## Background
A rental firm supplies crews who clean high facades from the ground. It needs a facade-cleaning quadcopter drone that takes a lance up the wall, fed by hose from a washing pump on the ground, and carries its own detergent. Units change hands every week, get knocked about in vans, are set up by people who didn't pack them, and stay wet all day.

## Goals
- Lift 48 kg of detergent, hose and lance. At least 25 litres of this is detergent, pumped at 3 bar.
- Hover for at least 7 minutes fully loaded, then change batteries by hand.
- Give at least 1.6 times the take-off weight in thrust, for gusts.
- Pack into 2.0 x 1.1 x 1.0 m for the van without tools. What is set up for flight must not come open when knocked.
- Let the depot replace blades and drive electronics with hand tools.

## Constraints
- Take-off mass is 105 kg at most, the limit of the firm's flight permit.
- Dry, with one battery but no hose or lance, it weighs 50.5 kg at most, for a lift by two people.
- Ready to fly, it stands within a marked square of 3.1 m.
- It uses the firm's battery packs: 66.6 V, 30 Ah, 360 A continuous, 600 A for 10 s, 228 x 101 x 303 mm, 10.4 kg.
- Hose and lance have G3/8 threads. The ground pump gives 15 L/min at up to 460 bar. The hose may pull down with 400 N.
- It works in its own spray, with detergent in it.
- 300 are built a year.
- The maker builds working aircraft. It has machining, sheet metal, welding, moulding and electronics assembly, and suppliers for castings, forgings, composites, extrusions, tube, rubber and standard parts.

## Design

## What 105 kg asks of four rotors
105 kg weighs 1,030 N, so each rotor hovers at 257 N. The brief's reserve needs 412 N; I size for 480 N, or 1.86 times the weight. A full yaw command puts 480 N on one diagonal and twists the frame. The jet, 0.25 kg/s at 303 m/s, pushes back with 76 N, which a lean of 4 degrees balances.

| Choice | Taken | Rejected | Why it loses |
|---|---|---|---|
| Rotor | 1,334 mm | 1,000 mm | Ideal hover power rises 1.33 times; 8 minutes become 6 |
| Stowing | Arms fold past each other at two heights | Fold in one plane | Hinges are about 420 mm apart fore and aft, so arms would end at about 210 mm; they need 710 |
| Arm lock | Over-centre latch that preloads the joint | Drop-in pin | 0.1 mm of play over a 65 mm high joint moves the rotor 1.1 mm |
| Crossbeam | Closed box | Open channel | About 350 MPa in twist, above 6061's yield |
| Hub | See-saw | Rigid | 10 % more lift on one blade, 24 N at 0.5 m, bends the shaft by 12 N m |

## Arms that pass one another
The frame is pitched by 7.5 degrees, and the front crossbeam sits 119 mm above the rear one. The front arms fall outward and the rear arms rise, which brings all four motors to nearly one level. Each arm folds through 131 degrees, the front pair first, and snaps into a clip.

About 60 mm remain between the front and rear discs. The 50 x 46 mm carbon tube sees 480 N x 0.625 m = 300 N m at its socket, or 86 MPa.

## A hinge without play
Thrust pries the joint open about the crossbeam's flange: 480 N x 0.698 m / 0.0325 m = 10.3 kN. The pivot takes about 6 kN and the latch 4.5 kN.

- The 12 mm pivot pin bends at about 225 MPa. An 8 mm pin would reach 750 MPa.
- The latch's M8 stud carries 4.5 kN / 36.6 mm² = 123 MPa, and the M6 screw at its outer end 4.5 kN / 20.1 mm² = 224 MPa. The stud screws into an eye, so no thread weakens the 16 mm root pin, and turning it sets the preload.
- The handle closes 1.2 mm past centre. A sprung 5 mm pin then bolts it, so a knock can't open it.

## A frame that takes twist
I allow 380 N m of twist in a crossbeam. A 5 mm plate welded into its channel makes a box of 65 x 30 mm at mid-wall: 380,000 / (2 x 65 x 30 x 5) = 19 MPa. Round the front plate's 22 mm holes it is at least fourfold, 78 MPa, and more where only 7 mm part two of them from a 12 mm hole. Welded 6061 yields at about 115, so strength and fatigue there are still to be worked out. Two 14 mm side beams join the crossbeams and carry battery, tank and skids.

## Drive, hub and blades
Hover needs an estimated 16 N m at 1,800 rpm, and 480 N needs 16 x 1.86 = 30 N m. The motor gives 18 N m continuously and 32 N m at peak, without a reducer. At 45 rpm/V, 32 N m takes 150 A, the controller's limit. Four motors at 85 A draw 340 A; the pack gives 360 A.

Two 6003 bearings carry each shaft. One of them takes the 257 N of thrust. Doubled to allow for side loads, that gives (6,000 / 514)³ = 1,590 million turns at a 6 kN rating, or some 15,000 hours.

The hub swings freely 4 degrees each way, then meets a polyurethane buffer. Each blade pulls with an estimated 4.3 kN in hover, so 4.3 x 1.86 = 8 kN at peak. A bronze bush moulded into its root spreads that pull. The root is 18 mm thick, so the blade is moulded in two shots, a spar and then a skin, to avoid voids.

## Water, detergent and balance
Hose and lance meet in a stainless block under the front crossbar. Round its G3/8 ports the wall is 4.7 mm, which gives about 110 MPa at 460 bar. In use the hose hangs in a sling from two eyes aft of the middle, against the weight of battery and lance. If it hangs on the block instead, 400 N bend the bar at its screw holes by 22 N m, or 95 MPa.

The tank lies close behind the battery, near the middle, to limit the change of trim as it empties. Two thumb screws hold it.

## Pieces and processes at 300 a year

| Pieces | Material | Process and what it asks |
|---|---|---|
| Crossbeams, side beams, sockets | 6061-T6 | Milled; pockets with cutter radii |
| Box plates | 6061-T6 | Laser-cut, TIG-welded |
| Hub, latch eye | 7075-T6 | Milled |
| Hinge and hub pins | 420 stainless | Turned, hardened, ground; reliefs under heads |
| Motor saddles, leg clamps, battery sleeve | 6063-T6 | Extruded; one section, drilled |
| Cradle, tray, rear cover | 5052-H32 | Laser-cut and bent |
| Skids | 6061-T6 tube | Bent soft, then aged |
| Blades, guards, battery lid | PA6-GF30 | Injection-moulded; draft |
| Nose shells | ASA | Injection-moulded; 2.8 mm wall |
| Tank | HDPE | Rotationally moulded; 4 mm wall, large radii |
| Seals | EPDM, foam | Moulded or cut |

Motor sets, carbon tubes, bearings, plungers, pump, connectors, radar, camera and flight controller are bought.

## Leads and spray
Each arm has two 8 AWG wires and a signal lead. They lie coiled in the tube, which stores about 110 mm; folding draws out about 60. They leave the nose through moulded seals. Each controller closes on an O-ring, the battery lid on sponge and the nose on a cord.

## Assembly and service
Frame first, then skids, finished arms, nose, tank, hubs and battery. Arms are built on the bench and pinned in from above. With the motor guard off, which two screws hold, four more screws and two plugs free a controller. Two M8 bolts free a pair of blades.

## Check against the brief
- **Payload 48 kg within 105 kg:** missed by about 1 kg, before cables.
- **Dry mass 50.5 kg:** missed; an estimated 57.8 kg without cables. A weight budget over every part but the pack must take out 7.3 kg plus the weight of the cables and of the changes below. That is at least 7.3 / 47.4 = 15 % of those parts and still to be shown possible; it would cure the payload too.
- **Thrust 1.6 times weight:** 1.86 by calculation; to be tested.
- **Hover 7 minutes:** 27 usable Ah / 200 A = 8 minutes; to be tested.
- **Detergent 25 litres:** met, with an estimated 33.
- **Detergent at 3 bar:** met at the pump's rating; about 2.6 bar remain for the nozzle, which is still to be chosen and tested.
- **Packed size:** met, about 1.7 x 0.9 x 0.83 m with blades folded.
- **3.1 m square:** met without the lance, 2.80 x 2.73 m over the discs. A long lance may reach beyond it, so 3.1 - 2.73 = 0.37 m past the discs is its limit. The firm must still give its length.
- **Firm's packs, changed by hand:** met only if each pack has its own cassette, since a bare pack sits behind a screwed lid. A plunger releases the cassette. The maker must supply one cassette per pack.
- **Packing without tools:** met for arms, blades and battery, but missed for hose and lance, which need a spanner at their G3/8 threads. Quick couplings must come with the aircraft, self-locking, rated for 460 bar and slim enough to clear the detergent's port, 24 mm away. A type that is all three is still to be found.
- **Nothing opens when knocked:** met for the arms and the battery. Friction alone holds the blades, so a knock can swing them. That is a miss: each needs a catch that only a hand opens. As the rotor starts, a blade's pull straightens it: 4,300 N at a hinge 0.048 m from the shaft turn it back with at most 206 N m per radian, so an estimated 7 N m of friction leaves it at least 2 degrees out. A start with one blade swung is to be tested for shake. The battery's plunger has no rest position, in which it could be left drawn; one hand holds it back while the other starts the lift.
- **Knocks in the van:** missed. 30 N at its motor free a folded arm, whose stator and magnets alone weigh 21 N; each clip needs a catch that opens by hand.
- **Depot repairs:** met with hex keys: two bolts for a pair of blades, six screws for a controller.
- **460 bar and 400 N of hose pull:** met by calculation for steady loads: 110 MPa, or 135 combined with the pressure itself, against 303's yield of 190, and 95 MPa against 6061-T6's 240. Fatigue at the block's threads and the bar's screw holes is not shown yet and must be calculated; proof test to follow.
- **Spray:** to be tested with the firm's detergent, above all on the open motors.

Weak spots:
- With the battery out, the tank empty, the front arms folded and the rear arms open, it tips back. The skids must reach further aft, by an amount still to be worked out; until then crews must fold and unfold with the battery in, but switched off.
- Glass-filled blades are softer than carbon-filled ones. At peak thrust their roots see an estimated 64 MPa, above the 40 MPa they bear for ever. Thicker roots, moulded in as many shots as keep voids out and proved by a wet fatigue test, must bring peak stress safely below that.
- The latch claw's contact pressure, an estimated 390 MPa, is too near 1.67 x 240 = 400 MPa, where 6061-T6 yields under a pin. The claw needs a harder lining and a wear test.
- The arms have no fuses of their own, and the latches no switches. Each arm needs a fuse against fire, which peaks of 150 A must not blow, and each socket a switch that lets the motors start only with the handle shut in it, but never stops them in flight.

The model below lacks these changes; weight, blade roots and catches, latch claws, arm clips, skids, hose and lance couplings, fuses and switches hold up its release.

design.py (build123d, millimetres) builds the pieces and their assembly, and ends with product, the parts list, where each made piece names the folder of its shop programs. Its other words: bodies: what moves as one, the first standing still; joins: how the copies of a body hold; joints: a tree, each at 0 in the pose drawn; stops: copies that meet at the end of a range; followers: pushed along until they touch; cables: drawn only; order: each copy with the way it comes from, and how far; show: about six seconds of the product at work; pushed: stays until it is moved on; bends: pressed aside as the other moves; limbs: a latch, tab or flap that bends as part of its piece; yearly: how many are made in a year; spec: the ratings, loads, sizes and flows of such a product; drives: what moves each axis; tools: tool points with their payload; balances: it walks, flies, swims or balances. Part 1 of 5:

FILE: design.py
"""Facade-cleaning quadcopter: nose toward -y, four folding arms, drop-in battery, detergent tank."""
import functools
import math
from typing import NamedTuple

from build123d import *


# Centre frame. Both crossbeams are pitched, so that the folded arms pass one over the other.
PITCH, FRAME_Z = 7.5, 503
BEAM_Y, BEAM_Z = 226, 90  # a crossbeam from the frame's middle
BEAM_HALF, BEAM_FRONT, ROOT_FRONT = 35, 3, -31
ROOT_X = (110, 127)  # where the beam widens into a hinge root
FLANGE, WEB, BOX_WEB, FORK_HALF = 5, 3, 5, 22  # channel section
RIB_X, RIB_NOTCH, PLATE_HALF, BOX_PLATE, WELD_GAP = (114, 126), 17, 120, 5, 0.15  # a welded plate closes the channel between two ribs. This box takes the twist of a yaw command, 380 N m at most
LEAD_WAY, PUMP_LEAD_WAY, LEAD_DRIFT = 22, 12, 3  # the nose's grommets hold the leads clear of these holes in the front plate, which are set off toward the side that they turn to
CHANNEL_END, SEAT_END, SEAT_WEB, WEB_END, CHANNEL_R = 152, 149, 10, 193, 8.5
SIDE_X, SIDE_T, SIDE_FLAT, SIDE_SCREW_Z = 128, 14, 33, 20
EYE_Y = 104  # the ground hose hangs in a sling from two eyes; they lie aft, so that it balances battery and lance
TRUNK_X = 167  # cable way through the web
GROMMET, THIN_GROMMET, LEAD_GROMMET = (20, 15, 25, 3), (14, 10, 18, 1.5), (8, 3.6, 10, 2.8)  # hole, bore, flange, panel
POWER_D, SIGNAL_D, PUMP_LEAD_D, POWER_PITCH, SIGNAL_RISE = 6.3, 3.6, 4.5, 7.6, 4.9  # an arm's bundle: two 8 AWG wires, and the four-core signal lead above them
GLAND_HOLE, CLINCH_HOLE, DOWEL_GRIP = 12.2, 5.4, 0.03  # M12 gland, M4 clinch nut, interference of a pressed dowel
COVER_SCREWS = ((104, 22), (145, 10))

# Arm hinge: x along the arm, y toward the side that it folds to
HINGE_X, SWEEP, ARM = 188, 41, 710
FOLD = 90 + SWEEP
PIVOT_Y, LUG_R, FACE_X = 35, 11.8, 12
PIN_D, PIN_PLAY, RELIEF_W, RELIEF_DEPTH = 12, 0.03, 1.3, 0.2  # peak thrust puts 6 kN on the pivot pin
SOCKET_HALF, SOCKET_FLANGE, SOCKET_END, SLEEVE_D, SLEEVE_END = 30, 26, 60, 57, 85
TONGUE_HALF, EAR_GAP, EAR_Y, EAR_LEAD = 20.9, 11.65, -69, 2
TUBE_D, TUBE_BORE, TUBE_START, TUBE_PAST = 50, 46, 17, 34
COLLAR_X, COLLAR_W, COLLAR_WALL = 66, 18, 3.5
TUBE_PIN, SOCKET_PIN_X = (5, 8), 43  # a dowel at each end of the tube sets the rotor's axis
PIVOT_BUSH, BUSH_T = (PIN_D, 14, 12, 20), 1  # composite bush: bore, outside, length, flange

# Over-centre latch. Turning the stud in its eye sets the pull; the nut and the stud screw lock it. Peak thrust pulls it with 4.5 kN
LATCH_Y, ROOT_PIN_X, LATCH_PIN_D, PIN_FLAT = -47, -29.5, 16, 7
EYE_R, EYE_W, EYE_NOSE, EYE_NECK = 13, 20, 24, 7  # the stud screws into an eye, so that no hole weakens the root pin
EYE_SCREW, EYE_SCREW_SEAT = (5, EYE_R - PIN_FLAT), 6.2  # the eye's set screw stands in a seat across the root pin, and holds it endwise
STUD_M, STUD_SCREW_M, STUD_START, STUD_L, STUD_AF, STUD_THREAD, STUD_RUNOUT = 8, 6, 32, 47.5, 10, 20, 2
STUD_D, STUD_HEX = 9.9, 26  # its round end fills the gap between the handle's cheeks
HANDLE_X = ROOT_PIN_X + STUD_START + STUD_L + PIN_FLAT
CATCH, CATCH_D = (HANDLE_X - 18, LATCH_Y - 1.2), 8  # lies outside the stud's line: past centre
CLAW, CLAW_R, CLAW_PLAY = (90, -55), 4.3, 0.1  # the claw wraps the catch pins from its lip to its horn, so that the handle can only turn about them. It is drawn before the stud is set and takes up the play
SAFETY, SAFETY_HOLE, SAFETY_LOBE = (HANDLE_X - 6, LATCH_Y - 13), 5.8, 5.5  # an index plunger under each socket bolts the shut handle; its hole leaves room for setting the stud
HANDLE_HALF, HANDLE_SLOT, HANDLE_FORK, HANDLE_EDGE, HANDLE_HEAD = 11.5, 10.2, 52, 0.6, 13
HANDLE_L, FINGER_GAP, ROOT_PIN_L, CATCH_GAP = 104, 20, 68, 5.4

# Motor
SADDLE_L, SADDLE_HALF, SADDLE_TOP, CAP_WALL, CAP_EAR, CLAMP_GAP = 64, 40, 28, 3, 8, 0.4
MOTOR_SCREW = (22, 33)
FLOOR_T = 3
BASE_Z = SADDLE_TOP + FLOOR_T
BASE_D, BASE_FLANGE, BASE_NECK, BASE_LIP = 96, 7, 50, 30
BEARING_D, BEARING_W, SHAFT_D = 35, 10, 17  # 6003
LOWER_BEARING, UPPER_BEARING = 46, 76
CIRCLIP_Z, CIRCLIP_GROOVE, CIRCLIP_SLOT = UPPER_BEARING + BEARING_W, 37, 1.6  # DIN 472, 35 x 1.5
BASE_TOP = CIRCLIP_Z + CIRCLIP_SLOT + 3
STATOR_Z, STATOR_H, STATOR_D, STATOR_BORE, STATOR_SLOTS = 62, 28, 122, 44, 36
MAGNET_D, MAGNET_BORE, MAGNET_Z, MAGNET_H = 131, 123, 61, 30
BELL_D, BELL_Z, BELL_TOP, BELL_T = 136, 58, 102, 4.5
BELL_RIM_D, BELL_RIM_H = 139, 7
VENTS, VENT_R, VENT_L, VENT_W = 12, 55, 20, 7
SHAFT_COLLAR, SHAFT_FLANGE, SHAFT_FLANGE_T, SPIGOT_D, END_CAP_T = 22, 40, 5.5, 16, 4
HUB_SCREW = (13.5, 6.3)

# See-saw hub and blades: z from the teeter pin
TEETER_Z, TEETER, TEETER_STOP, TEETER_D = 125, 4, 8, 8  # the rocker swings freely onto a buffer, and squeezes it by a fifth before it meets the fork
TEETER_BUSH = (TEETER_D, 10, 9.5, 15)
FORK_BASE, FORK_L, FORK_OUT, CHEEK_L, CHEEK_TOP = 6, 70, 23, 34, 137
BUFFER, BUFFER_X, BUFFER_POCKET = (12, 7), 26, (14, 4.2)  # diameter and height; the pocket leaves room to bulge
FORK_DROP = TEETER_Z - BELL_TOP - FORK_BASE
ROCKER_LOW = FORK_L / 2 * math.sin(math.radians(TEETER_STOP)) - FORK_DROP * math.cos(math.radians(TEETER_STOP))
ROCKER_HALF, ROCKER_BLOCK, JAW_TOP, JAW_R, PLATE_T = 13.4, 40, -1, 19, 5
FORK_DRAW, TEETER_PLAY = 0.2, 0.3  # the teeter screw draws the cheeks in to the pin's length, and they then leave the rocker its end play
FORK_IN = ROCKER_HALF + BUSH_T + (FORK_DRAW + TEETER_PLAY) / 2
BLADE_PIN, ROOT_R, ROOT_H, SLEEVE_OD, SLEEVE_PILOT, WASHER_T, PLATE_GAP = 48, 25, 18, 14, 2, 1, 0.3  # a blade pulls with 4.3 kN in loaded hover and 8 kN at peak thrust
BUSH_OD, BUSH_WAIST, BLADE_BORE = 20, (18, 5), SLEEVE_OD + 0.05  # a bush is moulded into each root, and spreads that pull
ROCKER_TOP = JAW_TOP + ROOT_H + 2 * WASHER_T + PLATE_GAP
FRICTION_RING, RING_GROOVE = (24, 3), (3.8, 2.1)  # an O-ring, squeezed by a fifth, presses each blade's washers
SHANK, SHANK_HALF, SHANK_T, CAMBER = 30, 23.5, 17.6, 0.045
CONING, TIP_CORNER = 1, 9  # the blade rises toward its tip, so that its own pull takes much of the lift's moment off the root
GATE_D, GATE_STUB = 3.5, 0.1  # the gate is cut off at a flat on the root's heel
SPAR_SHARE, SPAR_COVER, SPAR_END, SPAR_TAIL = 0.32, 3.5, 465, 0.5  # the blade is moulded in two shots, so that it is solid without voids: first a spar, then a skin round it
SPAR_PIPS, PIP_W = ((162, 0.15), (162, 0.5), (300, 0.25), (430, 0.22)), 4  # station and share of the chord: with the bush, they hold the spar in the middle of the second mould
BLADE_ROWS = (  # from the pivot: station, leading edge, trailing edge, pitch, thickness. A solid aerofoil of 9 to 10 %, which is free of flutter to 3300 rpm when moist
    (0, SHANK_HALF, -SHANK_HALF, 0, SHANK_T), (SHANK, SHANK_HALF, -SHANK_HALF, 0, SHANK_T), (50, 25.5, -28, 6, 16), (84, 31, -42, 15, 13), (135, 39, -65, 20, 12), (189, 42, -77, 20, 11.5), (240, 41, -73, 18, 10.5),
    (320, 36, -62, 15, 9), (414, 30, -50, 12.5, 7.2), (520, 23, -37, 10, 5.2), (619, 16.5, -25.5, 8, 3.2))
ROTOR_TURN = (90, 85, 95, 85)  # front right, front left, rear left, rear right
ROTOR_LEAN = (-1, 1, -1, 1)  # the buffer that each hub lies on
CLOCKWISE = (True, False, True, False)  # two rotors are of the other hand, so that the torques cancel

# Motor guard: height, nose, half width, nose radius, inboard end, half width there
GUARD_WALL, GUARD_SHOULDER = 2.5, -38
GUARD_ROWS = ((-33, 58, 43, 12, -98, 32), (14, 72.5, 72.5, 60, -101, 39), (95, 74.5, 74.5, 62, -105, 42))
GUARD_RIM = ((90, 67), (55, 67), (-12, 52), (-52, 64), (-74, 84), (-86, 81), (-97, 4), (-122, 4))
GUARD_SCREW, GUARD_POST = (-8, 22), 30
GUARD_PAD, GUARD_PAD_LEAN = (56, 44, 4), 20  # a dished bumper under the motor

# Speed controller: x from its middle
ESC_X, ESC_L, ESC_W, ESC_H, ESC_BEVEL = -156, 114, 81, 38, 8
ESC_ROOM, ESC_ROOM_R, ESC_SEAT, ESC_RELIEF, ESC_LEDGE = (94, 71), 6.5, 21.5, 5.5, (35, 23)  # the board lies on four ledges
ESC_CORD, ESC_GLAND, ESC_LAND = 2, (2.7, 1.5), 1  # an O-ring lies in a groove round the room; the floor closes metal to metal and squeezes it by a quarter
ESC_FINS, ESC_FIN_PITCH, ESC_GROOVE, ESC_GROOVE_DEPTH = 8, 8, 4.4, 7.5
ESC_BOARD, ESC_BOARD_SCREW, ESC_CASE_SCREW = (90, 66, 2.4), (40, 28), (53, 31)
ESC_LUGS, ESC_LUG_R, ESC_LUG_H, CARRIER_HALF = (20, 42.5), 4, 9, 36  # four more screws along the sides keep the unit shut when it is off the arm
ESC_PAD, ESC_PAD_X, ESC_PAD_GAP, ESC_SOCKET_X, ESC_POLE_D = (26, 58, 2), 12, 1.5, -8, 4.4
ESC_SOCKET_M, ESC_SOCKET_FLANGE, ESC_SOCKET_NUT, ESC_SOCKET_NOSE, ESC_PLUG, ESC_PLUG_WAY = (22, 1), (26, 2), (28, 3), (18, 7, 15), (24, 22), 28  # the arm's lead plugs in from inside the tube
PHASE_Y, PHASE_Z, PHASE_D, PHASE_HOLE, PHASE_LAND = (-12, 0, 12), 7.5, 4.5, 7, 30
MOTOR_FLANGE, MOTOR_FLANGE_SCREW = (14, 50, 3), 21  # the motor's socket is screwed onto the case; it seals the three holes, and its sleeves line them
STRAP_X, STRAP_W, STRAP_WALL, STRAP_SCREW_Y = -187, 18, 3, 22
LUG_SLIT, LUG_T, LUG_H, LUG_EDGE = 3.4, 6, 12, 5.5

# Landing gear: corners of the left skid's centre line, from the front
SKID_D, SKID_WALL, SKID_R, LEG_X = 22, 2, 44, 168
SKID_PATH = ((LEG_X, -236, 505), (LEG_X, -301, 442), (225, -403, 22), (221, -241, 22), (199, -152, 170),
             (192, 85, 160), (204, 168, 22), (200, 330, 22), (LEG_X, 254, 296), (LEG_X, 232, 386))
LEG_SCREWS, LEG_SEAT_L, LEG_SEAT_HALF, LEG_CAP_T = (12, 36), 48, 16, 15
FOOT_D, FOOT_BORE, FOOT_L, FOOT_GROOVES = 44, SKID_D - 0.6, 80, (-15, 15)
BAR_D, BAR_WALL, BAR_Z = 20, 1.5, (372, 268)
TEE_L, TEE_WALL, TEE_OUT, TEE_IN, TEE_BOLTS = 30, 3.5, -23, 37, (-18.5, 28)

# Clips for the folded arms
CLIP_Y, CLIP_W, CLIP_FOOT, CLIP_SCREW_Z = 90, 16, 7, (28, 60)
JAW_WALL, JAW_W, JAW_MOUTH, JAW_BACK, JAW_LIP = 4.5, 40, 44, 37, 13  # each finger gives 3 mm at 220 N, and 190 N pull the tube out: 21 N m at the hinge, 30 N at the motor
JAW_SKIN, JAW_FOOT, JAW_ROOT = 3, 9, (-24.7, 11.5)

# Nose, in the aircraft's frame: the left half of its outline at the seam
SEAM_Z, DECK_Z, CROWN_Z, NOSE_WALL, NOSE_DRAFT = 612, 648, 692, 2.8, 1.5
NOSE_OUTLINE = ((71, -400), (114, -303), (165, -291), (165, -168), (129, -168), (129, -197))
NOSE_ARC_Y, NOSE_ARC_R, CHIN_TILT, CHIN_Z = -261, 134, 9, 604
CROWN_ARC = (-215, 110)
CROWN_FACETS = (((88, -362, 651), (114, -303, 651), (57, -312, CROWN_Z)), ((113, -303, DECK_Z), (106, -240, DECK_Z), (68, -262, CROWN_Z)))
CROWN_BACK = (-240, -250)
TUB = ((122, -420), (122, -274), (105, -239))
TUB_WINGS, WING_Z = ((162, -318), (142, -274)), 560
KEEL = ((-420, 564), (-322, 524), (-290, 543), (-220, 543))
WINDOW, WINDOW_Z, WINDOW_T, LENS_X, LENS_D = (116, 40), 578, 3, 20, 17
GLASS_D, GLASS_T, GLASS_SEAT = 22, 1, 1.2
ANTENNA, ANTENNA_D, ANTENNA_H = (143, -218), 33, 56
NOSE_SCREWS = ((154, -181, 628, 17), (74, -338, 644, 21.5))  # place, height of the joint, depth of the pilot hole
NOSE_GROMMETS, NOSE_GROMMET_Z, RADAR_GLAND = (24, 72), 566, (0, -262)
BOARD_Z, BOARD_Y, MAIN_BOARD = 614, -247, (196, 88, 2.4)
BOARD_SCREW, TRAY_POSTS, POST_H = (59, -210), ((88, -226), (88, -284)), 15
TRAY_T, TRAY_FRONT, TRAY_TAB, TRAY_DROP, CAMERA_SCREW_X = 1.5, -346, 44, 74, 34
TRAY_OUTLINE = ((TRAY_TAB, -332), (95, -292), (95, -219), (78, -219), (62, -240))
SOCKET_Y, BATTERY_SOCKET, PUMP_SOCKET, ARM_SOCKET_Y, ARM_POLE_Y, ARM_POLE_D = -217, (70, 24, 41), (52, -268), -270, 9, 5.2
SOCKET_RIM, PLUG_GAP, SOCKET_PLAY = (1.6, 2), 2, 1.2
HOOD_GAP, HOOD_DROP, LIP_SQUEEZE, LIP_T, LIP_DROP = 3.3, 7.2, 0.5, 1, 3.4  # the plug's hood slides over a lip round the socket: it seals from 2 mm low to 3 mm high
BLADE_H, GUIDE_D, GUIDE_H, GUIDE_X = 12, 6, 19, 9  # two tapered pins draw the plug into line before the blades meet it
PLUG_BODY, PLUG_NECK, PLUG_SCREW_X, PLUG_SPACER, PLUG_FLOAT = (104, 36), (68, 18), 42, 6, 1.5
SEAM_TONGUE, SEAM_CORD = 2.5, 2  # a sponge cord lies on the lower shell's tongue
LINK_ANTENNA, LINK_AT, TRAY_WAY, PUMP_GROMMET_X = (44, 12, 2), (36, -345), (-58, -306), 48
CONTACT, CONTACT_X = (2, 14), [s * (25 + k * 5.5) for s in (-1, 1) for k in (0, -1, 1)]  # three blades for each pole
REAR_BOARD, REAR_BOARD_SCREW, REAR_POST, BOARD_R = (120, 48, 1.6), (54, 18), 6, 4
COVER_L, COVER_T, COVER_FACE, COVER_LIP, COVER_R = 222, 1.5, -34, 30, 2
SKIRT, SKIRT_WALL, SKIRT_LEADS_Y, SKIRT_SQUEEZE = (129, 57), 3.5, -24, 1  # a rubber wall round the pump board

BATTERY_Y, BATTERY_Z, BATTERY_W, BATTERY_D, BATTERY_H, BATTERY_WALL = -126, 358, 236, 124, 304.5, 2.8
BATTERY_BASE_T, BATTERY_CORNER, BATTERY_SCREW = 3, 13, (112.5, 56.5)
LID_SCREW_X, LID_PORT_R, LID_STOP_D = 70, 5.5, 9  # four more screws along the lid, and a stop round each of the eight
BATTERY_RIBS, BATTERY_RIB_PITCH, BATTERY_RIB_W, BATTERY_RIB_H = 10, 22, 12, 2.8
RAIL_Y, RAIL_W, RAIL_T, RAIL_LEAD, RAIL_Z, RAIL_SCREW_Z = -96, 16, 6.5, 3, (368, 565), (385, 430, 475)
LOCK, LOCK_HOLE, LOCK_LAND, LOCK_RAMP, LOCK_WASHER = (-155, 528), 7.5, (6, 14), 22, (13, 24, 3)  # index plunger on the far side; a ramp pushes it back as the battery drops in
SPONGE_T, SPONGE_GAP, SPONGE_W, DRAIN_Y, BUTTON_Y = 3, 2, 5, 55, -30  # closed-cell EPDM sponge, squeezed by a third
BATTERY_DECK_T, BATTERY_DECK_WINDOW = 3, (190, 88)  # a plate on the sleeve carries the plug, and gives the lid's whole rim a face to seal on
LID_H, LID_WALL, LID_LEAN, TONGUE = 14, 3, 5, (112, -110)
GRIP_W, GRIP_FEET, GRIP_TOP, GRIP_H, GRIP_BAR, GRIP_SCREW_X = 22, 204, 136, 38, 15, 80
CRADLE_T, CRADLE_R, CRADLE_Y, CRADLE_TOP, SHELF_FRONT, SHELF_HALF = 3, 4, (-126, -66), 560, -176, 108
CRADLE_SCREWS = ((-108, 60), (-72, 26))

# Tank, in the aircraft's frame: side views of its core and of its shoulders
TANK_WALL, TANK_R, TANK_BLEND, TANK_HALF, SHOULDER_HALF, TANK_SEAT = 4, 9, 5, 117, 196, 536
TANK_FRONT, TANK_LEDGE = -60, 604
TANK_WAVES = [(TANK_FRONT + 10 * (k % 2), 360 + 38 * k) for k in range(7)]  # stiffen the wall behind the battery
TANK_CORE = ((TANK_FRONT, 714), (76, 763), (283, 721), (283, 548), (187, 500), (187, 385), (125, 324), (112, 190), (-42, 200), (TANK_FRONT, 235), *TANK_WAVES)
TANK_SHOULDER = ((-54, 671), (42, 708), (250, 666), (250, 554), (172, 554), (132, TANK_SEAT), (54, TANK_SEAT), (54, TANK_LEDGE), (-54, TANK_LEDGE))
NECK, NECK_TILT, NECK_H, OUTLET_Z, OUTLET_END = (205, 737), 11.5, 42, 232, 146
SUMP_LINE = (292, 6, 0.6)  # height, width and depth of the line round the sump
KEEPER, POCKET_D, POCKET_DEPTH, KEEPER_PLAY = (30, 554), 14, 14, 1  # a thumb screw on each side reaches into a pocket and holds the tank down


class Port(NamedTuple):
    """A threaded ring that is spin-welded onto a boss of the tank."""
    d: float
    pitch: float
    length: float
    pilot: float
    bore: float
    seal: float


class Plunger(NamedTuple):
    """An index plunger as it is sold. Its pin draws back by its own diameter."""
    d: float
    pitch: float
    pin: float
    thread: float
    flats: float
    hexagon: float
    knob: float
    knob_h: float


LOCK_PLUNGER, SAFETY_PLUNGER = Plunger(12, 1.5, 6, 20, 14, 7, 25, 24), Plunger(10, 1, 5, 17, 13, 6, 21, 20)
FILLER_PORT, OUTLET_PORT = Port(105, 3, 30, 85, 78, 85), Port(44, 3, 22, 24, 18, 24)
SEAL_CORD, SEAL_LIP, SEAL_STRETCH = 3, 2.4, 1.02  # an O-ring is stretched onto each port's lip, which sets its squeeze
CAP_D, CAP_H, CAP_T, CAP_GRIPS, CAP_BOSS = 110, 24, 3, 8, (64, 5)
CAP_CORE, CAP_LAND, CAP_RELIEF = 101.8, 1.2, 5  # the thread's core, and its run-out under the ceiling
PAD_SEATS = ((98, TANK_SEAT), (-16, TANK_LEDGE))  # behind and ahead of the liquid's centre at every level
PAD_L, PAD_T, PAD_DROP, PAD_LEAD, PAD_SCREW, TANK_PLAY = 40, 3, 28, 6, (10, -16), 2.5
HORN = (53, 570)  # stops the tank short of the battery

# Lance mount and radar, from the middle of the front crossbar
MOUNT_T, MOUNT_R, MOUNT_W, MOUNT_Y, MOUNT_TAB, MOUNT_TOP, MOUNT_FACE = 2.5, 3, 126, (-20, 24), 52, 56, -15.5
MOUNT_DROP, MOUNT_CLAMP_W, MOUNT_SCREW_X, MOUNT_SCREW_Y = 13, 14, 38, (-14.5, 0, 14.5)  # two split clamps; the middle screw of each goes through the bar
BLOCK, BLOCK_Y, SOAP_X = (90, 44, 26), 2, 24
G38, G18 = (16.662, 1.337), (9.728, 0.907)  # G3/8 for hose and lance, G1/8 for detergent
RADAR, RADAR_Z = (60, 14, 66), 36

UP, DOWN, RIGHT, LEFT, AFT, FORE = (0, 0, 1), (0, 0, -1), (1, 0, 0), (-1, 0, 0), (0, 1, 0), (0, -1, 0)
STANDS, HANGS = (Align.CENTER, Align.CENTER, Align.MIN), (Align.CENTER, Align.CENTER, Align.MAX)
SIDES = (-1, 1)
COARSE = {3: 0.5, 4: 0.7, 5: 0.8, 6: 1, 8: 1.25}
CLEARANCE = {3: 3.4, 4: 4.5, 5: 5.5, 6: 6.6, 8: 9}
LEAD_IN, GLUE_GAP = 0.5, 0.15


def tan(angle):
    return math.tan(math.radians(angle))


def spot(frame, *point):
    return (frame * Pos(*point)).position


def way(frame, *direction):
    return spot(frame, *direction) - frame.position


def facing(point, direction):
    return Plane(point, z_dir=direction).location


def corners(x, y):
    return [(i * x, j * y) for i in SIDES for j in SIDES]


def whole(half):
    return [*half, *((-x, y) for x, y in reversed(half) if x)]


# Frames of the aircraft. Arms count from the front right to the front left, rear left and rear right.
MID = Pos(0, 0, FRAME_Z) * Rot(PITCH, 0, 0)
OVER, ACROSS = Rot(180, 0, 0), Rot(0, 180, 0)
BEAMS = [MID * turn * Pos(0, -BEAM_Y, BEAM_Z) for turn in (Location(), OVER)]
ROOT = Pos(HINGE_X, 0) * Rot(0, 0, -SWEEP)
HINGES = [BEAMS[0] * ACROSS * ROOT, BEAMS[0] * ROOT, BEAMS[1] * ROOT, BEAMS[1] * ACROSS * ROOT]
UPRIGHT = [OVER if way(h, *UP).Z < 0 else Location() for h in HINGES]
MOTORS = [Plane(spot(h, ARM, 0), u, Vector(UP) - u * u.Z).location for h in HINGES for u in [way(h, *RIGHT)]]
ESCS = [m * Pos(ESC_X, 0, BASE_Z + FLOOR_T) for m in MOTORS]
ROTORS = [m * Rot(0, 0, turn) for m, turn in zip(MOTORS, ROTOR_TURN)]
ROCKERS = [r * Pos(0, 0, TEETER_Z) * Rot(0, lean * TEETER, 0) for r, lean in zip(ROTORS, ROTOR_LEAN)]
BLADES = [r * Rot(0, 0, turn) * Pos(BLADE_PIN, 0, JAW_TOP + WASHER_T + ROOT_H / 2) for r in ROCKERS for turn in (0, 180)]
PIVOT, ROOT_PIN = spot(ROOT, 0, PIVOT_Y), spot(ROOT, ROOT_PIN_X, LATCH_Y)
BEAM_BACK = PIVOT.Y + LUG_R
SIDE_END, SIDE_OUT, FOLDED_X = BEAM_Y - BEAM_BACK, SIDE_X + SIDE_T, PIVOT.X + PIVOT_Y
SIDE_SLOPE = math.degrees(math.atan2(2 * BEAM_Z, 2 * SIDE_END - SIDE_FLAT))
SIDE_FLATWAYS = Rot(0, 0, SIDE_SLOPE)
SIDE_BEAMS = [MID * Plane.YZ.offset(s * (SIDE_X + SIDE_T / 2)).location * SIDE_FLATWAYS.inverse() for s in SIDES]
CLIPS = [MID * turn * flip * Pos(0, -CLIP_Y * j, 0) for turn in (Location(), OVER) for flip, j in ((Rot(0, 0, 180), -1), (Location(), 1))]
BATTERY = Pos(0, BATTERY_Y, BATTERY_Z)
SLEEVE = BATTERY * Pos(0, 0, BATTERY_BASE_T + BATTERY_H / 2)
BATTERY_DECK = SLEEVE * Pos(0, 0, BATTERY_H / 2)
LID = BATTERY_DECK * Pos(0, 0, BATTERY_DECK_T + SPONGE_GAP)
FILLER = Pos(0, *NECK) * Rot(-NECK_TILT, 0, 0) * Pos(0, 0, NECK_H)
OUTLET = Plane((0, OUTLET_END, OUTLET_Z), RIGHT, AFT).location
TRAY_Z = BOARD_Z + MAIN_BOARD[2] + POST_H


def skid_path(side):
    return [Vector(side * x, y, z) for x, y, z in SKID_PATH]


def leg_frames(side):
    """At both ends of a skid: z down the tube, y outboard."""
    p = skid_path(side)
    return [Plane(a, Vector(side, 0, 0).cross(b - a), b - a).location for a, b in ((p[0], p[1]), (p[-1], p[-2]))]


def tee_frames(side):
    """On both legs at the crossbar's height: z up the leg, x inboard."""
    p, frames = skid_path(side), []
    for a, b, z in ((p[2], p[1], BAR_Z[0]), (p[7], p[8], BAR_Z[1])):
        up = (b - a).normalized()
        frames.append(Plane(a + up * ((z - a.Z) / up.Z), Vector(-side, 0, 0) + up * (side * up.X), up).location)
    return frames


def foot_frames(side):
    """In the middle of the two straights that stand on the floor."""
    p, frames = skid_path(side), []
    for k in (2, 6):
        run = (p[k + 1] - p[k]).normalized()
        a, b = (SKID_R * tan(run.get_angle(other) / 2) for other in (p[k] - p[k - 1], p[k + 2] - p[k + 1]))
        frames.append(facing((p[k] + p[k + 1] + run * (a - b)) / 2, run))
    return frames


LEGS = [f for s in SIDES for f in leg_frames(s)]
TEES = [f for s in SIDES for f in tee_frames(s)]
BAR_BOLTS = [spot(f, TEE_BOLTS[1], 0) for f in tee_frames(1)]
BARS = [Plane((0, p.Y, p.Z), RIGHT, Vector(RIGHT).cross(way(f, *AFT)) * -1).location for p, f in zip(BAR_BOLTS, tee_frames(1))]
MOUNT = Pos(BARS[0].position)


class Holes(NamedTuple):
    """Holes of one size in one face. kind: drill, ream, tap, or sink for a countersunk screw; out: the face's normal."""
    kind: str
    d: float
    depth: float
    out: tuple
    at: list
    through: bool = True
    pitch: float = 0

    @property
    def lead(self):
        return self.pitch or COARSE[self.d]

    @property
    def drill(self):
        if self.kind == "tap":
            core = self.d - self.lead
            return round(core + 0.01, 1) if core < 13 else math.floor(2 * core) / 2
        return {"ream": round(self.d - (0.2 if self.d < 13 else 0.5), 1), "sink": CLEARANCE.get(self.d)}.get(self.kind, self.d)

    @property
    def drilled_depth(self):
        return self.depth + (2.5 * self.lead if self.kind == "tap" and not self.through else 0)

    @property
    def mouth(self):
        return {"ream": self.d + 2 * LEAD_IN, "sink": round(2.24 * self.d + 0.1, 2)}.get(self.kind, self.d)

    @property
    def far(self):
        """The same holes, from the face where they come out."""
        return self._replace(out=tuple(-Vector(self.out)), at=[tuple(Vector(p) - Vector(self.out) * self.depth) for p in self.at])


def cut(*groups):
    """Cuts the holes into the part that is being built."""
    for h in groups:
        with Locations(*[facing(p, h.out) * Pos(0, 0, 0.5) for p in h.at]):
            Cylinder((h.drill if h.kind == "sink" else h.d) / 2, h.depth + 0.5 + h.through / 2, align=HANGS, mode=Mode.SUBTRACT)
            if h.drilled_depth > h.depth:
                Cylinder(h.drill / 2, h.drilled_depth + 0.5, align=HANGS, mode=Mode.SUBTRACT)
            if h.mouth > h.d:
                Cone(0, h.mouth / 2 + 0.5, h.mouth / 2 + 0.5, align=HANGS, mode=Mode.SUBTRACT)


def outline(points, plane=Plane.XY):
    """A polygon; a third number rounds that corner."""
    with BuildSketch(plane) as sketch:
        flat = [tuple(p[:2]) for p in points]
        area = sum(a[0] * b[1] - a[1] * b[0] for a, b in zip(flat, flat[1:] + flat[:1]))
        Polygon(*(flat if area > 0 else flat[::-1]), align=None)
        for p in points:
            if len(p) > 2 and p[2] > 0:
                fillet(sketch.vertices().sort_by_distance((*p[:2], 0))[0], p[2])
    return sketch.sketch


def inset(points, by):
    """The polygon with each side moved inward."""
    p = [Vector(*q[:2]) for q in points]
    turn = math.copysign(1, sum(a.cross(b).Z for a, b in zip(p, p[1:] + p[:1])))
    normals = [Vector(UP).cross(b - a).normalized() * turn for a, b in zip(p, p[1:] + p[:1])]
    return [tuple(q + (m + n) * (by / (1 + m.dot(n))))[:2] for q, m, n in zip(p, normals[-1:] + normals, normals)]


def drafted(points, z, z0, z1, slope, wall=0):
    """A prism from z0 to z1 that has this outline at z, and leans in by slope for each mm upward."""
    return Solid.make_loft([Wire.make_polygon([(x, y, h) for x, y in inset(points, wall + slope * (h - z))]) for h in (z0, z1)], ruled=True)


def turned(profile, *holes):
    with BuildPart() as part:
        revolve(outline(profile, Plane.XZ), Axis.Z)
        cut(*holes)
    return part.part


def ring_profile(outer, bore, length, edge=0.3):
    r = outer / 2
    return [(bore / 2, 0), (r - edge, 0), (r, edge), (r, length - edge), (r - edge, length), (bore / 2, length)]


def framed(section, size, radius):
    """A section (outward, up) that is led round a rounded rectangle."""
    with BuildSketch() as plan:
        RectangleRounded(*size[:2], radius)
    with BuildPart() as ring:
        sweep(Plane((size[0] / 2, 0, 0), RIGHT, FORE) * section, plan.wire())
    return ring.part


# ---------------------------------------------------------------- centre frame
SCREW_X = SIDE_X + SIDE_T / 2
BEAM_HOLES = {
    "pins": Holes("ream", PIN_D, 2 * BEAM_HALF, UP, [(s * PIVOT.X, PIVOT.Y, BEAM_HALF) for s in SIDES]),
    "root pins": Holes("ream", LATCH_PIN_D, 2 * BEAM_HALF, UP, [(s * ROOT_PIN.X, ROOT_PIN.Y, BEAM_HALF) for s in SIDES]),
    "nose": Holes("tap", 4, FLANGE + 2, UP, [(s * x, y, BEAM_HALF) for s in SIDES for x, y in COVER_SCREWS]),
    "cover": Holes("tap", 4, FLANGE, DOWN, [(s * COVER_SCREWS[0][0], COVER_SCREWS[0][1], -BEAM_HALF) for s in SIDES]),
    "side screws": Holes("drill", CLEARANCE[8], SEAT_WEB, FORE, [(x, BEAM_BACK - SEAT_WEB, z) for x, z in corners(SCREW_X, SIDE_SCREW_Z)]),
    "dowels": Holes("ream", 6 - DOWEL_GRIP, SEAT_WEB, AFT, [(s * SCREW_X, BEAM_BACK, 0) for s in SIDES]),
    "trunk": Holes("drill", GROMMET[0], WEB, FORE, [(s * TRUNK_X, BEAM_BACK - WEB, 0) for s in SIDES]),
}
PLATE_BACK = BEAM_FRONT + BOX_PLATE


def make_crossbeam():
    face, inner = spot(ROOT, FACE_X, PIVOT_Y), BEAM_HALF - FLANGE
    ends = [(face.X + (y - face.Y) * tan(SWEEP), y) for y in (ROOT_FRONT, BEAM_BACK)]
    half = [(ROOT_X[0], BEAM_FRONT, 12), (ROOT_X[1], ROOT_FRONT, 8), (*ends[0], 3), (*ends[1], LUG_R)]
    with BuildPart() as beam:
        extrude(outline(half + [(-x, y, r) for x, y, r in half[::-1]]), BEAM_HALF, both=True)
        with BuildSketch(Plane.XZ.offset(SEAT_WEB - BEAM_BACK)):
            RectangleRounded(2 * CHANNEL_END, 2 * inner, CHANNEL_R)
            Rectangle(3 * HINGE_X, 2 * FORK_HALF)
        extrude(amount=2 * BEAM_HALF, mode=Mode.SUBTRACT)
        with BuildSketch(Plane.XZ.offset(SEAT_WEB - BEAM_BACK)):  # the ribs, each with a notch for the leads
            Rectangle(2 * RIB_X[1] + 2 * CHANNEL_R, 2 * inner)
            RectangleRounded(2 * RIB_X[0], 2 * inner, CHANNEL_R, mode=Mode.SUBTRACT)
            Rectangle(2 * CHANNEL_END, 2 * RIB_NOTCH, mode=Mode.SUBTRACT)
            with Locations(*[(s * (RIB_X[1] + CHANNEL_END) / 2, 0) for s in SIDES]):
                RectangleRounded(CHANNEL_END - RIB_X[1], 2 * inner, CHANNEL_R, mode=Mode.SUBTRACT)
        extrude(amount=BEAM_BACK - SEAT_WEB - PLATE_BACK)
        with BuildSketch(Plane.XZ.offset(BOX_WEB - BEAM_BACK)):  # the web stays thick only under the ribs and the side beams' screws
            RectangleRounded(2 * RIB_X[0], 2 * inner, CHANNEL_R)
        extrude(amount=SEAT_WEB, mode=Mode.SUBTRACT)
        with BuildSketch(Plane.XZ.offset(WEB - BEAM_BACK)):
            with Locations(*[(s * (SEAT_END + 60), 0) for s in SIDES]):
                RectangleRounded(120, 2 * FORK_HALF, CHANNEL_R)
        extrude(amount=SEAT_WEB, mode=Mode.SUBTRACT)
        with BuildSketch(Plane.XZ.offset(-BEAM_BACK)):  # the forks that the sockets swing in
            with Locations(*[(s * (WEB_END + 30), 0) for s in SIDES]):
                RectangleRounded(60, 2 * FORK_HALF, CHANNEL_R)
        extrude(amount=SEAT_WEB, mode=Mode.SUBTRACT)
        cut(*BEAM_HOLES.values(), BEAM_HOLES["pins"].far, BEAM_HOLES["root pins"].far)
    return beam.part


LEAD_Z = round(spot(BEAMS[0].inverse(), 0, TUB[-1][1], NOSE_GROMMET_Z).Z)
FRONT_PLATE_HOLES = [Holes("drill", LEAD_WAY, BOX_PLATE, FORE, [(s * (x + LEAD_DRIFT), BEAM_FRONT, LEAD_Z) for x in NOSE_GROMMETS for s in SIDES]),
                     Holes("drill", PUMP_LEAD_WAY, BOX_PLATE, FORE, [(PUMP_GROMMET_X + LEAD_DRIFT, BEAM_FRONT, LEAD_Z)])]
REAR_PLATE_HOLES = Holes("tap", 3, BOX_PLATE, FORE, [(x, BEAM_FRONT, z) for x, z in corners(*REAR_BOARD_SCREW)])


def box_plate(*holes):
    """It lies on the ribs, flush between the flanges, and is TIG-welded to both. The welds are dressed."""
    with BuildPart() as plate:
        with BuildSketch(Plane.XZ.offset(-PLATE_BACK)):
            RectangleRounded(2 * PLATE_HALF, 2 * (BEAM_HALF - FLANGE - WELD_GAP), 1)
        extrude(amount=BOX_PLATE)
        cut(*holes)
    return plate.part


def make_front_plate():
    return box_plate(*FRONT_PLATE_HOLES)


def make_rear_plate():
    return box_plate(REAR_PLATE_HOLES)


def pitched(y, z):
    """A point of the aircraft's side view, in the pitched frame."""
    return tuple(spot(MID.inverse(), 0, y, z))[1:]


def on_side(y, z, x=0):
    return tuple(spot(SIDE_FLATWAYS, y, z, x))


def side_top(y):
    return BEAM_Z + BEAM_HALF - (y + SIDE_END - SIDE_FLAT) * tan(SIDE_SLOPE)


def side_bottom(y):
    return -side_top(-y)


LEG_BOLTS = [pitched(*tuple(spot(f, 0, 0, s))[1:]) for f in leg_frames(1) for s in LEG_SCREWS]
SIDE_FACE_HOLES = [
    Holes("tap", 6, SIDE_T, UP, [on_side(*p, SIDE_T / 2) for p in LEG_BOLTS]),
    Holes("tap", 5, SIDE_T, UP, [on_side(*p, SIDE_T / 2) for p in (*CRADLE_SCREWS, *((s * CLIP_Y, -s * z) for s in SIDES for z in CLIP_SCREW_Z))]),
    Holes("tap", 4, SIDE_T, UP, [on_side(*pitched(y + s * PAD_SCREW[0], z + PAD_SCREW[1]), SIDE_T / 2) for y, z in PAD_SEATS for s in SIDES]),
    Holes("tap", 8, SIDE_T, UP, [on_side(*pitched(*KEEPER), SIDE_T / 2)]),
    Holes("tap", LOCK_PLUNGER.d, SIDE_T, UP, [on_side(*pitched(*LOCK), SIDE_T / 2)], pitch=LOCK_PLUNGER.pitch),
]
SIDE_END_HOLES = [h for s in SIDES for h in (
    Holes("tap", 8, 23, on_side(s, 0), [on_side(s * SIDE_END, -s * BEAM_Z + j * SIDE_SCREW_Z) for j in SIDES], False),
    Holes("ream", 6, 12, on_side(s, 0), [on_side(s * SIDE_END, -s * BEAM_Z)], False))]
EYE_HOLE = Holes("tap", 8, 16, FORE, [on_side(EYE_Y, side_bottom(EYE_Y))], False)


def make_side_beam():
    high, low, top, bottom = BEAM_Z + BEAM_HALF, BEAM_Z - BEAM_HALF, side_top, side_bottom
    (rear, bed), (front, post) = ((y, z - PAD_T) for y, z in PAD_SEATS)
    points = [
        (-SIDE_END, high), (SIDE_FLAT - SIDE_END, high, 20), (-30, top(-30), 7), (*pitched(front - PAD_L / 2, post), 2), (*pitched(front + PAD_L / 2, post), 2),  # post, horn and bed for the tank
        (*pitched(front + PAD_L / 2 + 8, HORN[1]), 7), (*pitched(*HORN), 3), (*pitched(HORN[0], bed), 7),
        (*pitched(rear + PAD_L / 2 + 2, bed), 2), (142, top(142), 12), (SIDE_END, -low), (SIDE_END, -high - 16, 7),
        (230, -143, 12), (235, -199, 14), (203, -201, 14), (146, bottom(146), 30),  # ear for the rear leg
        (-140, bottom(-140), 40), (-222, 6, 40), (-268, -12, 12), (-286, 10, 12), (-244, 42, 14), (-SIDE_END, 46, 7)]  # ear for the front leg
    with BuildPart() as beam:
        extrude(outline(points, Plane(SIDE_FLATWAYS)), SIDE_T / 2, both=True)
        cut(*SIDE_FACE_HOLES, *SIDE_END_HOLES, EYE_HOLE)
    return beam.part


CLIP_END = FOLDED_X - JAW_BACK
CLIP_HOLES = [Holes("drill", CLEARANCE[5], CLIP_FOOT, RIGHT, [(SIDE_OUT + CLIP_FOOT, 0, z) for z in CLIP_SCREW_Z]),
              Holes("tap", 5, 12, RIGHT, [(CLIP_END, 0, BEAM_Z)], False)]


def make_clip_bracket():
    foot = SIDE_OUT + CLIP_FOOT
    points = [(SIDE_OUT, 18), (foot, 18, 3), (foot, 75, 7), (CLIP_END, 79, 2), (CLIP_END, 101, 2), (foot + 16, 92, 20), (SIDE_OUT, 92)]
    with BuildPart() as bracket:
        extrude(outline(points, Plane.XZ), CLIP_W / 2, both=True)
        cut(*CLIP_HOLES)
    return bracket.part


JAW_SCREW_SEAT, JAW_RECESS = 4 - JAW_BACK, 11


def jaw_blank():
    r = TUBE_D / 2
    with BuildPart() as jaw:
        with BuildSketch(Plane.XZ) as ring:
            Circle(r + JAW_WALL)
            with Locations((-JAW_BACK, 0)):
                Rectangle(16, 2 * JAW_FOOT, align=(Align.MIN, Align.CENTER))
            Circle(r, mode=Mode.SUBTRACT)
            mouth = [(0, JAW_MOUTH / 2), (JAW_LIP, JAW_MOUTH / 2), (JAW_BACK, JAW_MOUTH / 2 + (JAW_BACK - JAW_LIP) * tan(25))]
            Polygon(*[(x, -z) for x, z in mouth], *mouth[::-1], align=None, mode=Mode.SUBTRACT)
            fillet(ring.vertices().group_by(Axis.X)[-1], 1)
            fillet(ring.vertices().filter_by(lambda v: abs(abs(v.Y) - JAW_FOOT) < 0.01), 2)
        extrude(amount=JAW_W / 2, both=True, taper=0.6)
        for s in SIDES:
            with BuildSketch(Plane.XZ.offset(s * JAW_W / 2)):  # pockets beside the screw
                with Locations((-(JAW_BACK + r) / 2, 0)):
                    RectangleRounded(JAW_BACK - r - 2 * JAW_SKIN, 2 * (JAW_FOOT - JAW_SKIN), 1)
            extrude(amount=-s * ((JAW_W - JAW_RECESS) / 2 - 2), taper=1, mode=Mode.SUBTRACT)
    return jaw.part


def jaw_pin():
    """The screw's hole and the recess for its head."""
    with BuildPart() as pin:
        with Locations(facing((JAW_SCREW_SEAT, 0, 0), RIGHT)):
            Cylinder(JAW_RECESS / 2, 120, align=STANDS)
            Cylinder(CLEARANCE[5] / 2, JAW_BACK + JAW_SCREW_SEAT + 1, align=HANGS)
    return pin.part


def make_clip_jaw():
    with BuildPart() as jaw:
        add(jaw_blank())
        add(jaw_pin(), mode=Mode.SUBTRACT)
    return jaw.part


COVER_GROMMET = (-92, 0)
COVER_HOLES = Holes("drill", CLEARANCE[4], 2 * (BEAM_HALF + COVER_T), UP, [(s * COVER_SCREWS[0][0], COVER_SCREWS[0][1], BEAM_HALF + COVER_T) for s in SIDES])


def make_rear_cover():
    with BuildPart() as cover:
        for grow, mode in ((COVER_T, Mode.ADD), (0, Mode.SUBTRACT)):
            h, y, r = BEAM_HALF + grow, COVER_FACE - grow, COVER_R + grow
            extrude(outline([(COVER_LIP, -h), (y, -h, r), (y, h, r), (COVER_LIP, h)], Plane.YZ), COVER_L / 2, both=True, mode=mode)
        cut(COVER_HOLES, Holes("drill", THIN_GROMMET[0], COVER_T, FORE, [(COVER_GROMMET[0], COVER_FACE - COVER_T, COVER_GROMMET[1])]))
    return cover.part


SKIRT_FOOT = BEAM_FRONT + SKIRT_SQUEEZE  # the cover presses it onto the rear plate, and it gives at both ends
SKIRT_H = SKIRT_FOOT - COVER_FACE + SKIRT_SQUEEZE
SKIRT_HOLES = [Holes("drill", d, SKIRT_WALL + 1, (s, 0, 0), [(s * SKIRT[0] / 2, z, SKIRT_FOOT - SKIRT_LEADS_Y)]) for s, d, z in ((1, SIGNAL_D, 0), (-1, PUMP_LEAD_D, 5), (-1, SIGNAL_D, -5))]


def make_board_skirt():  # seals the pump board in, and grips its three leads
    with BuildPart() as skirt:
        with BuildSketch():
            RectangleRounded(*SKIRT, BOARD_R + SKIRT_WALL)
            RectangleRounded(*(size - 2 * SKIRT_WALL for size in SKIRT), BOARD_R, mode=Mode.SUBTRACT)
        extrude(amount=SKIRT_H)
        cut(*SKIRT_HOLES)
    return skirt.part


# ---------------------------------------------------------------- arm hinge and latch
SOCKET_HOLES = [Holes("ream", PIVOT_BUSH[1], 2 * TONGUE_HALF, UP, [(0, PIVOT_Y, TONGUE_HALF)]),
                Holes("ream", CATCH_D - DOWEL_GRIP, 2 * TONGUE_HALF, UP, [(*CATCH, TONGUE_HALF)]),
                *(Holes("tap", SAFETY_PLUNGER.d, TONGUE_HALF - EAR_GAP, (0, 0, s), [(*SAFETY, s * TONGUE_HALF)], pitch=SAFETY_PLUNGER.pitch) for s in SIDES)]  # in both ears, so that one socket serves all four arms
SOCKET_PIN_HOLES = [Holes("ream", TUBE_PIN[0] - DOWEL_GRIP, SOCKET_HALF - TUBE_D / 2, (0, 0, s), [(SOCKET_PIN_X, 0, s * SOCKET_HALF)]) for s in SIDES]
SOCKET_BORE, SOCKET_WAY, SLIT = TUBE_D + 0.1, 32, 4.6


def make_arm_socket():
    h, corner = SOCKET_HALF, 6.5
    tongue = [(FACE_X, 0), (FACE_X, PIVOT_Y - LUG_R, 8.2), (-LUG_R, PIVOT_Y - LUG_R, LUG_R - 0.1), (-LUG_R, PIVOT_Y + LUG_R, LUG_R - 0.1), (6, PIVOT_Y + LUG_R, 14), (44, h, 14), (SOCKET_END, h), (SOCKET_END, 0)]
    ears = [(FACE_X, 0), (FACE_X, -h), (38, EAR_Y, 8), (SOCKET_END, EAR_Y, 7), (SOCKET_END, 0)]
    with BuildPart() as socket:
        extrude(outline(whole([(h - corner, -h), (h, corner - h), (h, h - corner), (h - corner, h)]), Plane.YZ.offset(FACE_X)), SOCKET_END - FACE_X)
        with Locations(((FACE_X + SOCKET_FLANGE) / 2, 0)):  # bears on the crossbeam's flanges
            Box(SOCKET_FLANGE - FACE_X, 2 * h, 2 * BEAM_HALF)
        extrude(outline(tongue), TONGUE_HALF, both=True)
        extrude(outline(ears), TONGUE_HALF, both=True)
        with Locations((SOCKET_END / 2, -h - 20)):  # the handle lies between the ears
            Box(SOCKET_END + 2, 40, 2 * EAR_GAP, mode=Mode.SUBTRACT)
        funnel = [(EAR_Y - 1, EAR_GAP + EAR_LEAD + 1), (EAR_Y + EAR_LEAD, EAR_GAP)]  # leads the handle in
        extrude(outline(funnel + [(y, -z) for y, z in funnel[::-1]], Plane.YZ.offset(FACE_X)), SOCKET_END, mode=Mode.SUBTRACT)
        with Locations(facing((SLEEVE_END, 0, 0), RIGHT)):
            Cylinder(SLEEVE_D / 2, SLEEVE_END - SOCKET_END, align=HANGS)
            Cylinder(SOCKET_BORE / 2, SLEEVE_END - TUBE_START, align=HANGS, mode=Mode.SUBTRACT)
            Cylinder(SOCKET_WAY / 2, SLEEVE_END, align=HANGS, mode=Mode.SUBTRACT)
            Cone(0, SOCKET_BORE / 2 + LEAD_IN, SOCKET_BORE / 2 + LEAD_IN, align=HANGS, mode=Mode.SUBTRACT)
        with BuildSketch():  # slit, so that the collar closes the sleeve
            with Locations((SLEEVE_END, 0)):
                SlotOverall(2 * (SLEEVE_END - COLLAR_X), SLIT)
        extrude(amount=h, both=True, mode=Mode.SUBTRACT)
        cut(*SOCKET_HOLES, *SOCKET_PIN_HOLES, *(h.far for h in SOCKET_HOLES[:2]))
    return socket.part

def clamp_holes(bore, wall, m, z):
    """Across the lugs of a slit ring whose lugs point along y * z."""
    y = z * (bore / 2 + wall + LUG_H - LUG_EDGE)
    return [Holes("drill", CLEARANCE[m], LUG_T, RIGHT, [(LUG_SLIT / 2 + LUG_T, y, 0)]), Holes("tap", m, LUG_T, LEFT, [(-LUG_SLIT / 2 - LUG_T, y, 0)])]


def slit_ring(bore, wall, z, saddle=0):
    with BuildSketch() as ring:
        Circle(bore / 2 + wall)
        with Locations((0, z * (bore / 2 + wall + LUG_H) / 2)):
            RectangleRounded(LUG_SLIT + 2 * LUG_T, bore / 2 + wall + LUG_H, 1.5)
        fillet(ring.vertices().filter_by(lambda v: abs(math.hypot(v.X, v.Y) - bore / 2 - wall) < 0.01 and abs(v.X) < 10), 3.2)
        if saddle:
            with Locations((0, saddle / 2)):
                Rectangle(bore + 2 * wall, saddle)
        Circle(bore / 2, mode=Mode.SUBTRACT)
        with Locations((0, z * bore)):
            Rectangle(LUG_SLIT, 2 * bore, mode=Mode.SUBTRACT)
    return ring.sketch


COLLAR_HOLES = clamp_holes(SLEEVE_D, COLLAR_WALL, 5, 1)


def make_arm_collar():
    with BuildPart() as collar:
        extrude(slit_ring(SLEEVE_D, COLLAR_WALL, 1), COLLAR_W / 2, both=True)
        cut(*COLLAR_HOLES)
    return collar.part


def ground_shank(r, start, shoulder):
    """From the chamfered end to the relief where the wheel runs out."""
    return [(r - LEAD_IN, start), (r, start + LEAD_IN), (r, shoulder - RELIEF_W), (r - RELIEF_DEPTH, shoulder - RELIEF_W), (r - RELIEF_DEPTH, shoulder)]


def pin_profile(d, grip, head_r, head_h):
    return [(0, -grip), *ground_shank((d - PIN_PLAY) / 2, -grip, 0), (head_r, 0), (head_r, head_h - 0.8), (head_r - 0.8, head_h), (0, head_h)]


PIVOT_GRIP, PIVOT_HEAD = 2 * BEAM_HALF - 0.2, (16, 5)
PIVOT_PROFILE = pin_profile(PIN_D, PIVOT_GRIP, PIVOT_HEAD[0] * 0.6, PIVOT_HEAD[1])
PIVOT_THREAD = Holes("tap", 6, 13, DOWN, [(0, 0, -PIVOT_GRIP)], False)


def make_pivot_pin():
    with BuildPart() as pin:
        add(turned(PIVOT_PROFILE, PIVOT_THREAD))
        with BuildSketch():
            RegularPolygon(PIVOT_HEAD[0] / 2, 6, major_radius=False)
        extrude(amount=2 * PIVOT_GRIP, both=True, mode=Mode.INTERSECT)
    return pin.part


def latch_pin(length):
    with BuildPart() as pin:
        with Locations((0, 0, -length / 2)):
            add(turned(ring_profile(LATCH_PIN_D - PIN_PLAY, 0, length, LEAD_IN)))
    return pin.part


HANDLE_PIN_HOLE = Holes("drill", STUD_SCREW_M + 0.2, 2 * PIN_FLAT, RIGHT, [(PIN_FLAT, 0, 0)])
EYE_BORE = Holes("ream", LATCH_PIN_D, EYE_W, UP, [(0, 0, EYE_W / 2)])
EYE_THREADS = [Holes("tap", STUD_M, EYE_NOSE - LATCH_PIN_D / 2 + 1, RIGHT, [(EYE_NOSE, 0, 0)]), Holes("tap", EYE_SCREW[0], EYE_R - LATCH_PIN_D / 2 + 0.5, FORE, [(0, -EYE_R, 0)])]
LATCH_SLEEVE = ring_profile(2 * EYE_R, LATCH_PIN_D + 0.2, BEAM_HALF - FLANGE - EYE_W / 2 - 0.1, 3.5)
STUD_HOLE = Holes("tap", STUD_SCREW_M, 13, UP, [(0, 0, STUD_L)], False)
STUD_MALE = [(STUD_M / 2 - 0.9, -STUD_THREAD), (STUD_M / 2, 0.9 - STUD_THREAD), (STUD_M / 2, 0), (STUD_D / 2, 0), (STUD_D / 2 + 1.2, 2)]
STUD_FEMALE = [(STUD_D / 2 - 0.3, STUD_L), (STUD_D / 2, STUD_L - 0.3), (STUD_D / 2, STUD_HEX), (STUD_D / 2 + 1.2, STUD_HEX - 2)]


def make_root_pin():
    with BuildPart() as pin:
        add(latch_pin(ROOT_PIN_L))
        with Locations((0, -PIN_FLAT - 2)):  # the set screw's seat lies on the side that the pull doesn't stretch
            Box(LATCH_PIN_D, 4, EYE_SCREW_SEAT, mode=Mode.SUBTRACT)
    return pin.part


def make_handle_pin():
    with BuildPart() as pin:
        add(latch_pin(2 * HANDLE_HALF))
        with Locations(*[(s * (PIN_FLAT + 2), 0) for s in SIDES]):  # seats for the stud and for its screw
            Box(4, LATCH_PIN_D, HANDLE_SLOT, mode=Mode.SUBTRACT)
        cut(HANDLE_PIN_HOLE)
    return pin.part


def make_latch_eye():
    half = [(-EYE_R, EYE_R, EYE_R - 0.1), (EYE_R / 2, EYE_R, EYE_R), (EYE_NOSE, EYE_NECK, 1)]
    with BuildPart() as eye:
        extrude(outline(half + [(x, -y, r) for x, y, r in half[::-1]]), EYE_W / 2, both=True)
        cut(EYE_BORE, EYE_BORE.far, *EYE_THREADS)
    return eye.part


def make_latch_stud():
    with BuildPart() as stud:
        add(turned([(0, -STUD_THREAD), *STUD_MALE, *STUD_FEMALE[::-1], (0, STUD_L)], STUD_HOLE))
        with BuildSketch():
            RegularPolygon(STUD_AF / 2, 6, major_radius=False)
        extrude(amount=2 * STUD_L, both=True, mode=Mode.INTERSECT)
    return stud.part


def make_latch_sleeve():
    return turned(LATCH_SLEEVE)


HANDLE_HOLES = [Holes("ream", LATCH_PIN_D, 2 * HANDLE_HALF, UP, [(0, 0, HANDLE_HALF)]),
                Holes("drill", SAFETY_HOLE, 2 * HANDLE_HALF, UP, [(SAFETY[0] - HANDLE_X, SAFETY[1] - LATCH_Y, HANDLE_HALF)])]


def make_latch_handle():
    catch, rest = Vector(CATCH[0] - HANDLE_X + CATCH_D / 2 + CLAW_PLAY - CLAW_R, CATCH[1] - LATCH_Y), -LATCH_Y - TUBE_D / 2
    lip, horn = (catch + Vector(CLAW_R, 0).rotate(Axis.Z, angle) for angle in CLAW)
    (x, y, _), tip = HANDLE_HOLES[1].at[0], rest - FINGER_GAP  # the tip stands off the tube, with room for a finger
    points = [(horn.X, horn.Y), (horn.X, y + SAFETY_LOBE / 2, SAFETY_LOBE), (x - SAFETY_LOBE / 2, y - SAFETY_LOBE, SAFETY_LOBE), (x + SAFETY_LOBE, y - SAFETY_LOBE, 8), (34, -4, 8), (60, rest - 14, 8), (78, tip - 8, 8),
              (HANDLE_L, tip - 8, 3.2), (HANDLE_L, tip, 3.2), (82, tip, 8), (64, rest, 8), (52, rest, 8), (34, HANDLE_HEAD, 8), (lip.X, HANDLE_HEAD, 8), (lip.X, lip.Y)]
    with BuildPart() as handle:
        with BuildSketch():
            add(outline(points))
            with Locations(catch):
                Circle(CLAW_R, mode=Mode.SUBTRACT)
        extrude(amount=HANDLE_HALF, both=True)
        chamfer(handle.edges().group_by(Axis.Z)[0] + handle.edges().group_by(Axis.Z)[-1], HANDLE_EDGE)  # leads it between the ears
        with BuildSketch(Plane.XZ):  # stud and screw lie between the cheeks
            with Locations((HANDLE_FORK - 50, 0)):
                SlotOverall(100, HANDLE_SLOT)
        extrude(amount=30, both=True, mode=Mode.SUBTRACT)
        cut(*HANDLE_HOLES)
    return handle.part


def pin_way(k):
    """Across the tube, toward the one of its socket's two holes that takes the dowel: so all four tubes are drilled alike."""
    across = way(MOTORS[k].inverse() * HINGES[k], *UP)
    return across * math.copysign(1, across.Y)


TUBE_HOLES = [Holes("drill", TUBE_PIN[0] + 0.05, 3, tuple(out), [tuple(Vector(x, 0) + out * (TUBE_D / 2))]) for x, out in ((0, Vector(UP)), *((SOCKET_PIN_X - ARM, pin_way(k)) for k in (0, 1)))]


def make_arm_tube():
    with BuildPart() as tube:
        with BuildSketch(Plane.YZ.offset(TUBE_START - ARM)):
            Circle(TUBE_D / 2)
            Circle(TUBE_BORE / 2, mode=Mode.SUBTRACT)
        extrude(amount=ARM - TUBE_START + TUBE_PAST)
        with Locations((ESC_X + ESC_SOCKET_X, 0)):  # the controller's plug hangs in this hole
            Cylinder(ESC_PLUG_WAY / 2, TUBE_D, align=STANDS, mode=Mode.SUBTRACT)
        cut(*TUBE_HOLES)
    return tube.part


# ---------------------------------------------------------------- motor
def arc(r, a, b, n=16):
    return [(r * math.cos(t), r * math.sin(t)) for t in (math.radians(a + (b - a) * k / n) for k in range(n + 1))]


def half_clamp(points, bore, shell=0):
    """The section of one half of a tube clamp, which stops short of the tube's middle."""
    with BuildSketch() as section:
        add(outline(points))
        if shell:
            Circle(bore / 2 + shell)
        Circle(bore / 2, mode=Mode.SUBTRACT)
        split(bisect_by=Plane((0, CLAMP_GAP, 0), z_dir=AFT))
    return section.sketch


def extruded(section, length, *holes):
    with BuildPart() as part:
        extrude(section, length / 2, dir=UP, both=True)
        cut(*holes)
    return part.part


def saddle_section():
    return half_clamp([(-SADDLE_HALF, 0), (SADDLE_HALF, 0), (SADDLE_HALF, SADDLE_TOP, 1), (-SADDLE_HALF, SADDLE_TOP, 1)], TUBE_D)


def saddle_cap_section():
    return half_clamp([(-SADDLE_HALF, 0), (SADDLE_HALF, 0), (SADDLE_HALF, CAP_EAR, 2), (-SADDLE_HALF, CAP_EAR, 2)], TUBE_D, CAP_WALL)


SADDLE_HOLES = [Holes("drill", CLEARANCE[5], SADDLE_TOP, AFT, [(y, SADDLE_TOP, x) for x, y in corners(*MOTOR_SCREW)]),
                *(Holes("tap", 4, 10, (s, 0, 0), [(s * SADDLE_HALF, GUARD_SCREW[1], GUARD_SCREW[0])], False) for s in SIDES)]
SADDLE_PIN_HOLE = Holes("ream", TUBE_PIN[0] - DOWEL_GRIP, SADDLE_TOP - TUBE_D / 2, AFT, [(0, SADDLE_TOP, 0)])
SADDLE_CAP_HOLES = [Holes("drill", CLEARANCE[5], CAP_EAR, AFT, [(y, CAP_EAR, x) for x, y in corners(*MOTOR_SCREW)])]


def make_motor_saddle():
    return extruded(saddle_section(), SADDLE_L, *SADDLE_HOLES, SADDLE_PIN_HOLE)


def make_saddle_cap():
    return extruded(saddle_cap_section(), SADDLE_L, *SADDLE_CAP_HOLES)


STATOR_SEAT = STATOR_BORE / 2 - 0.025
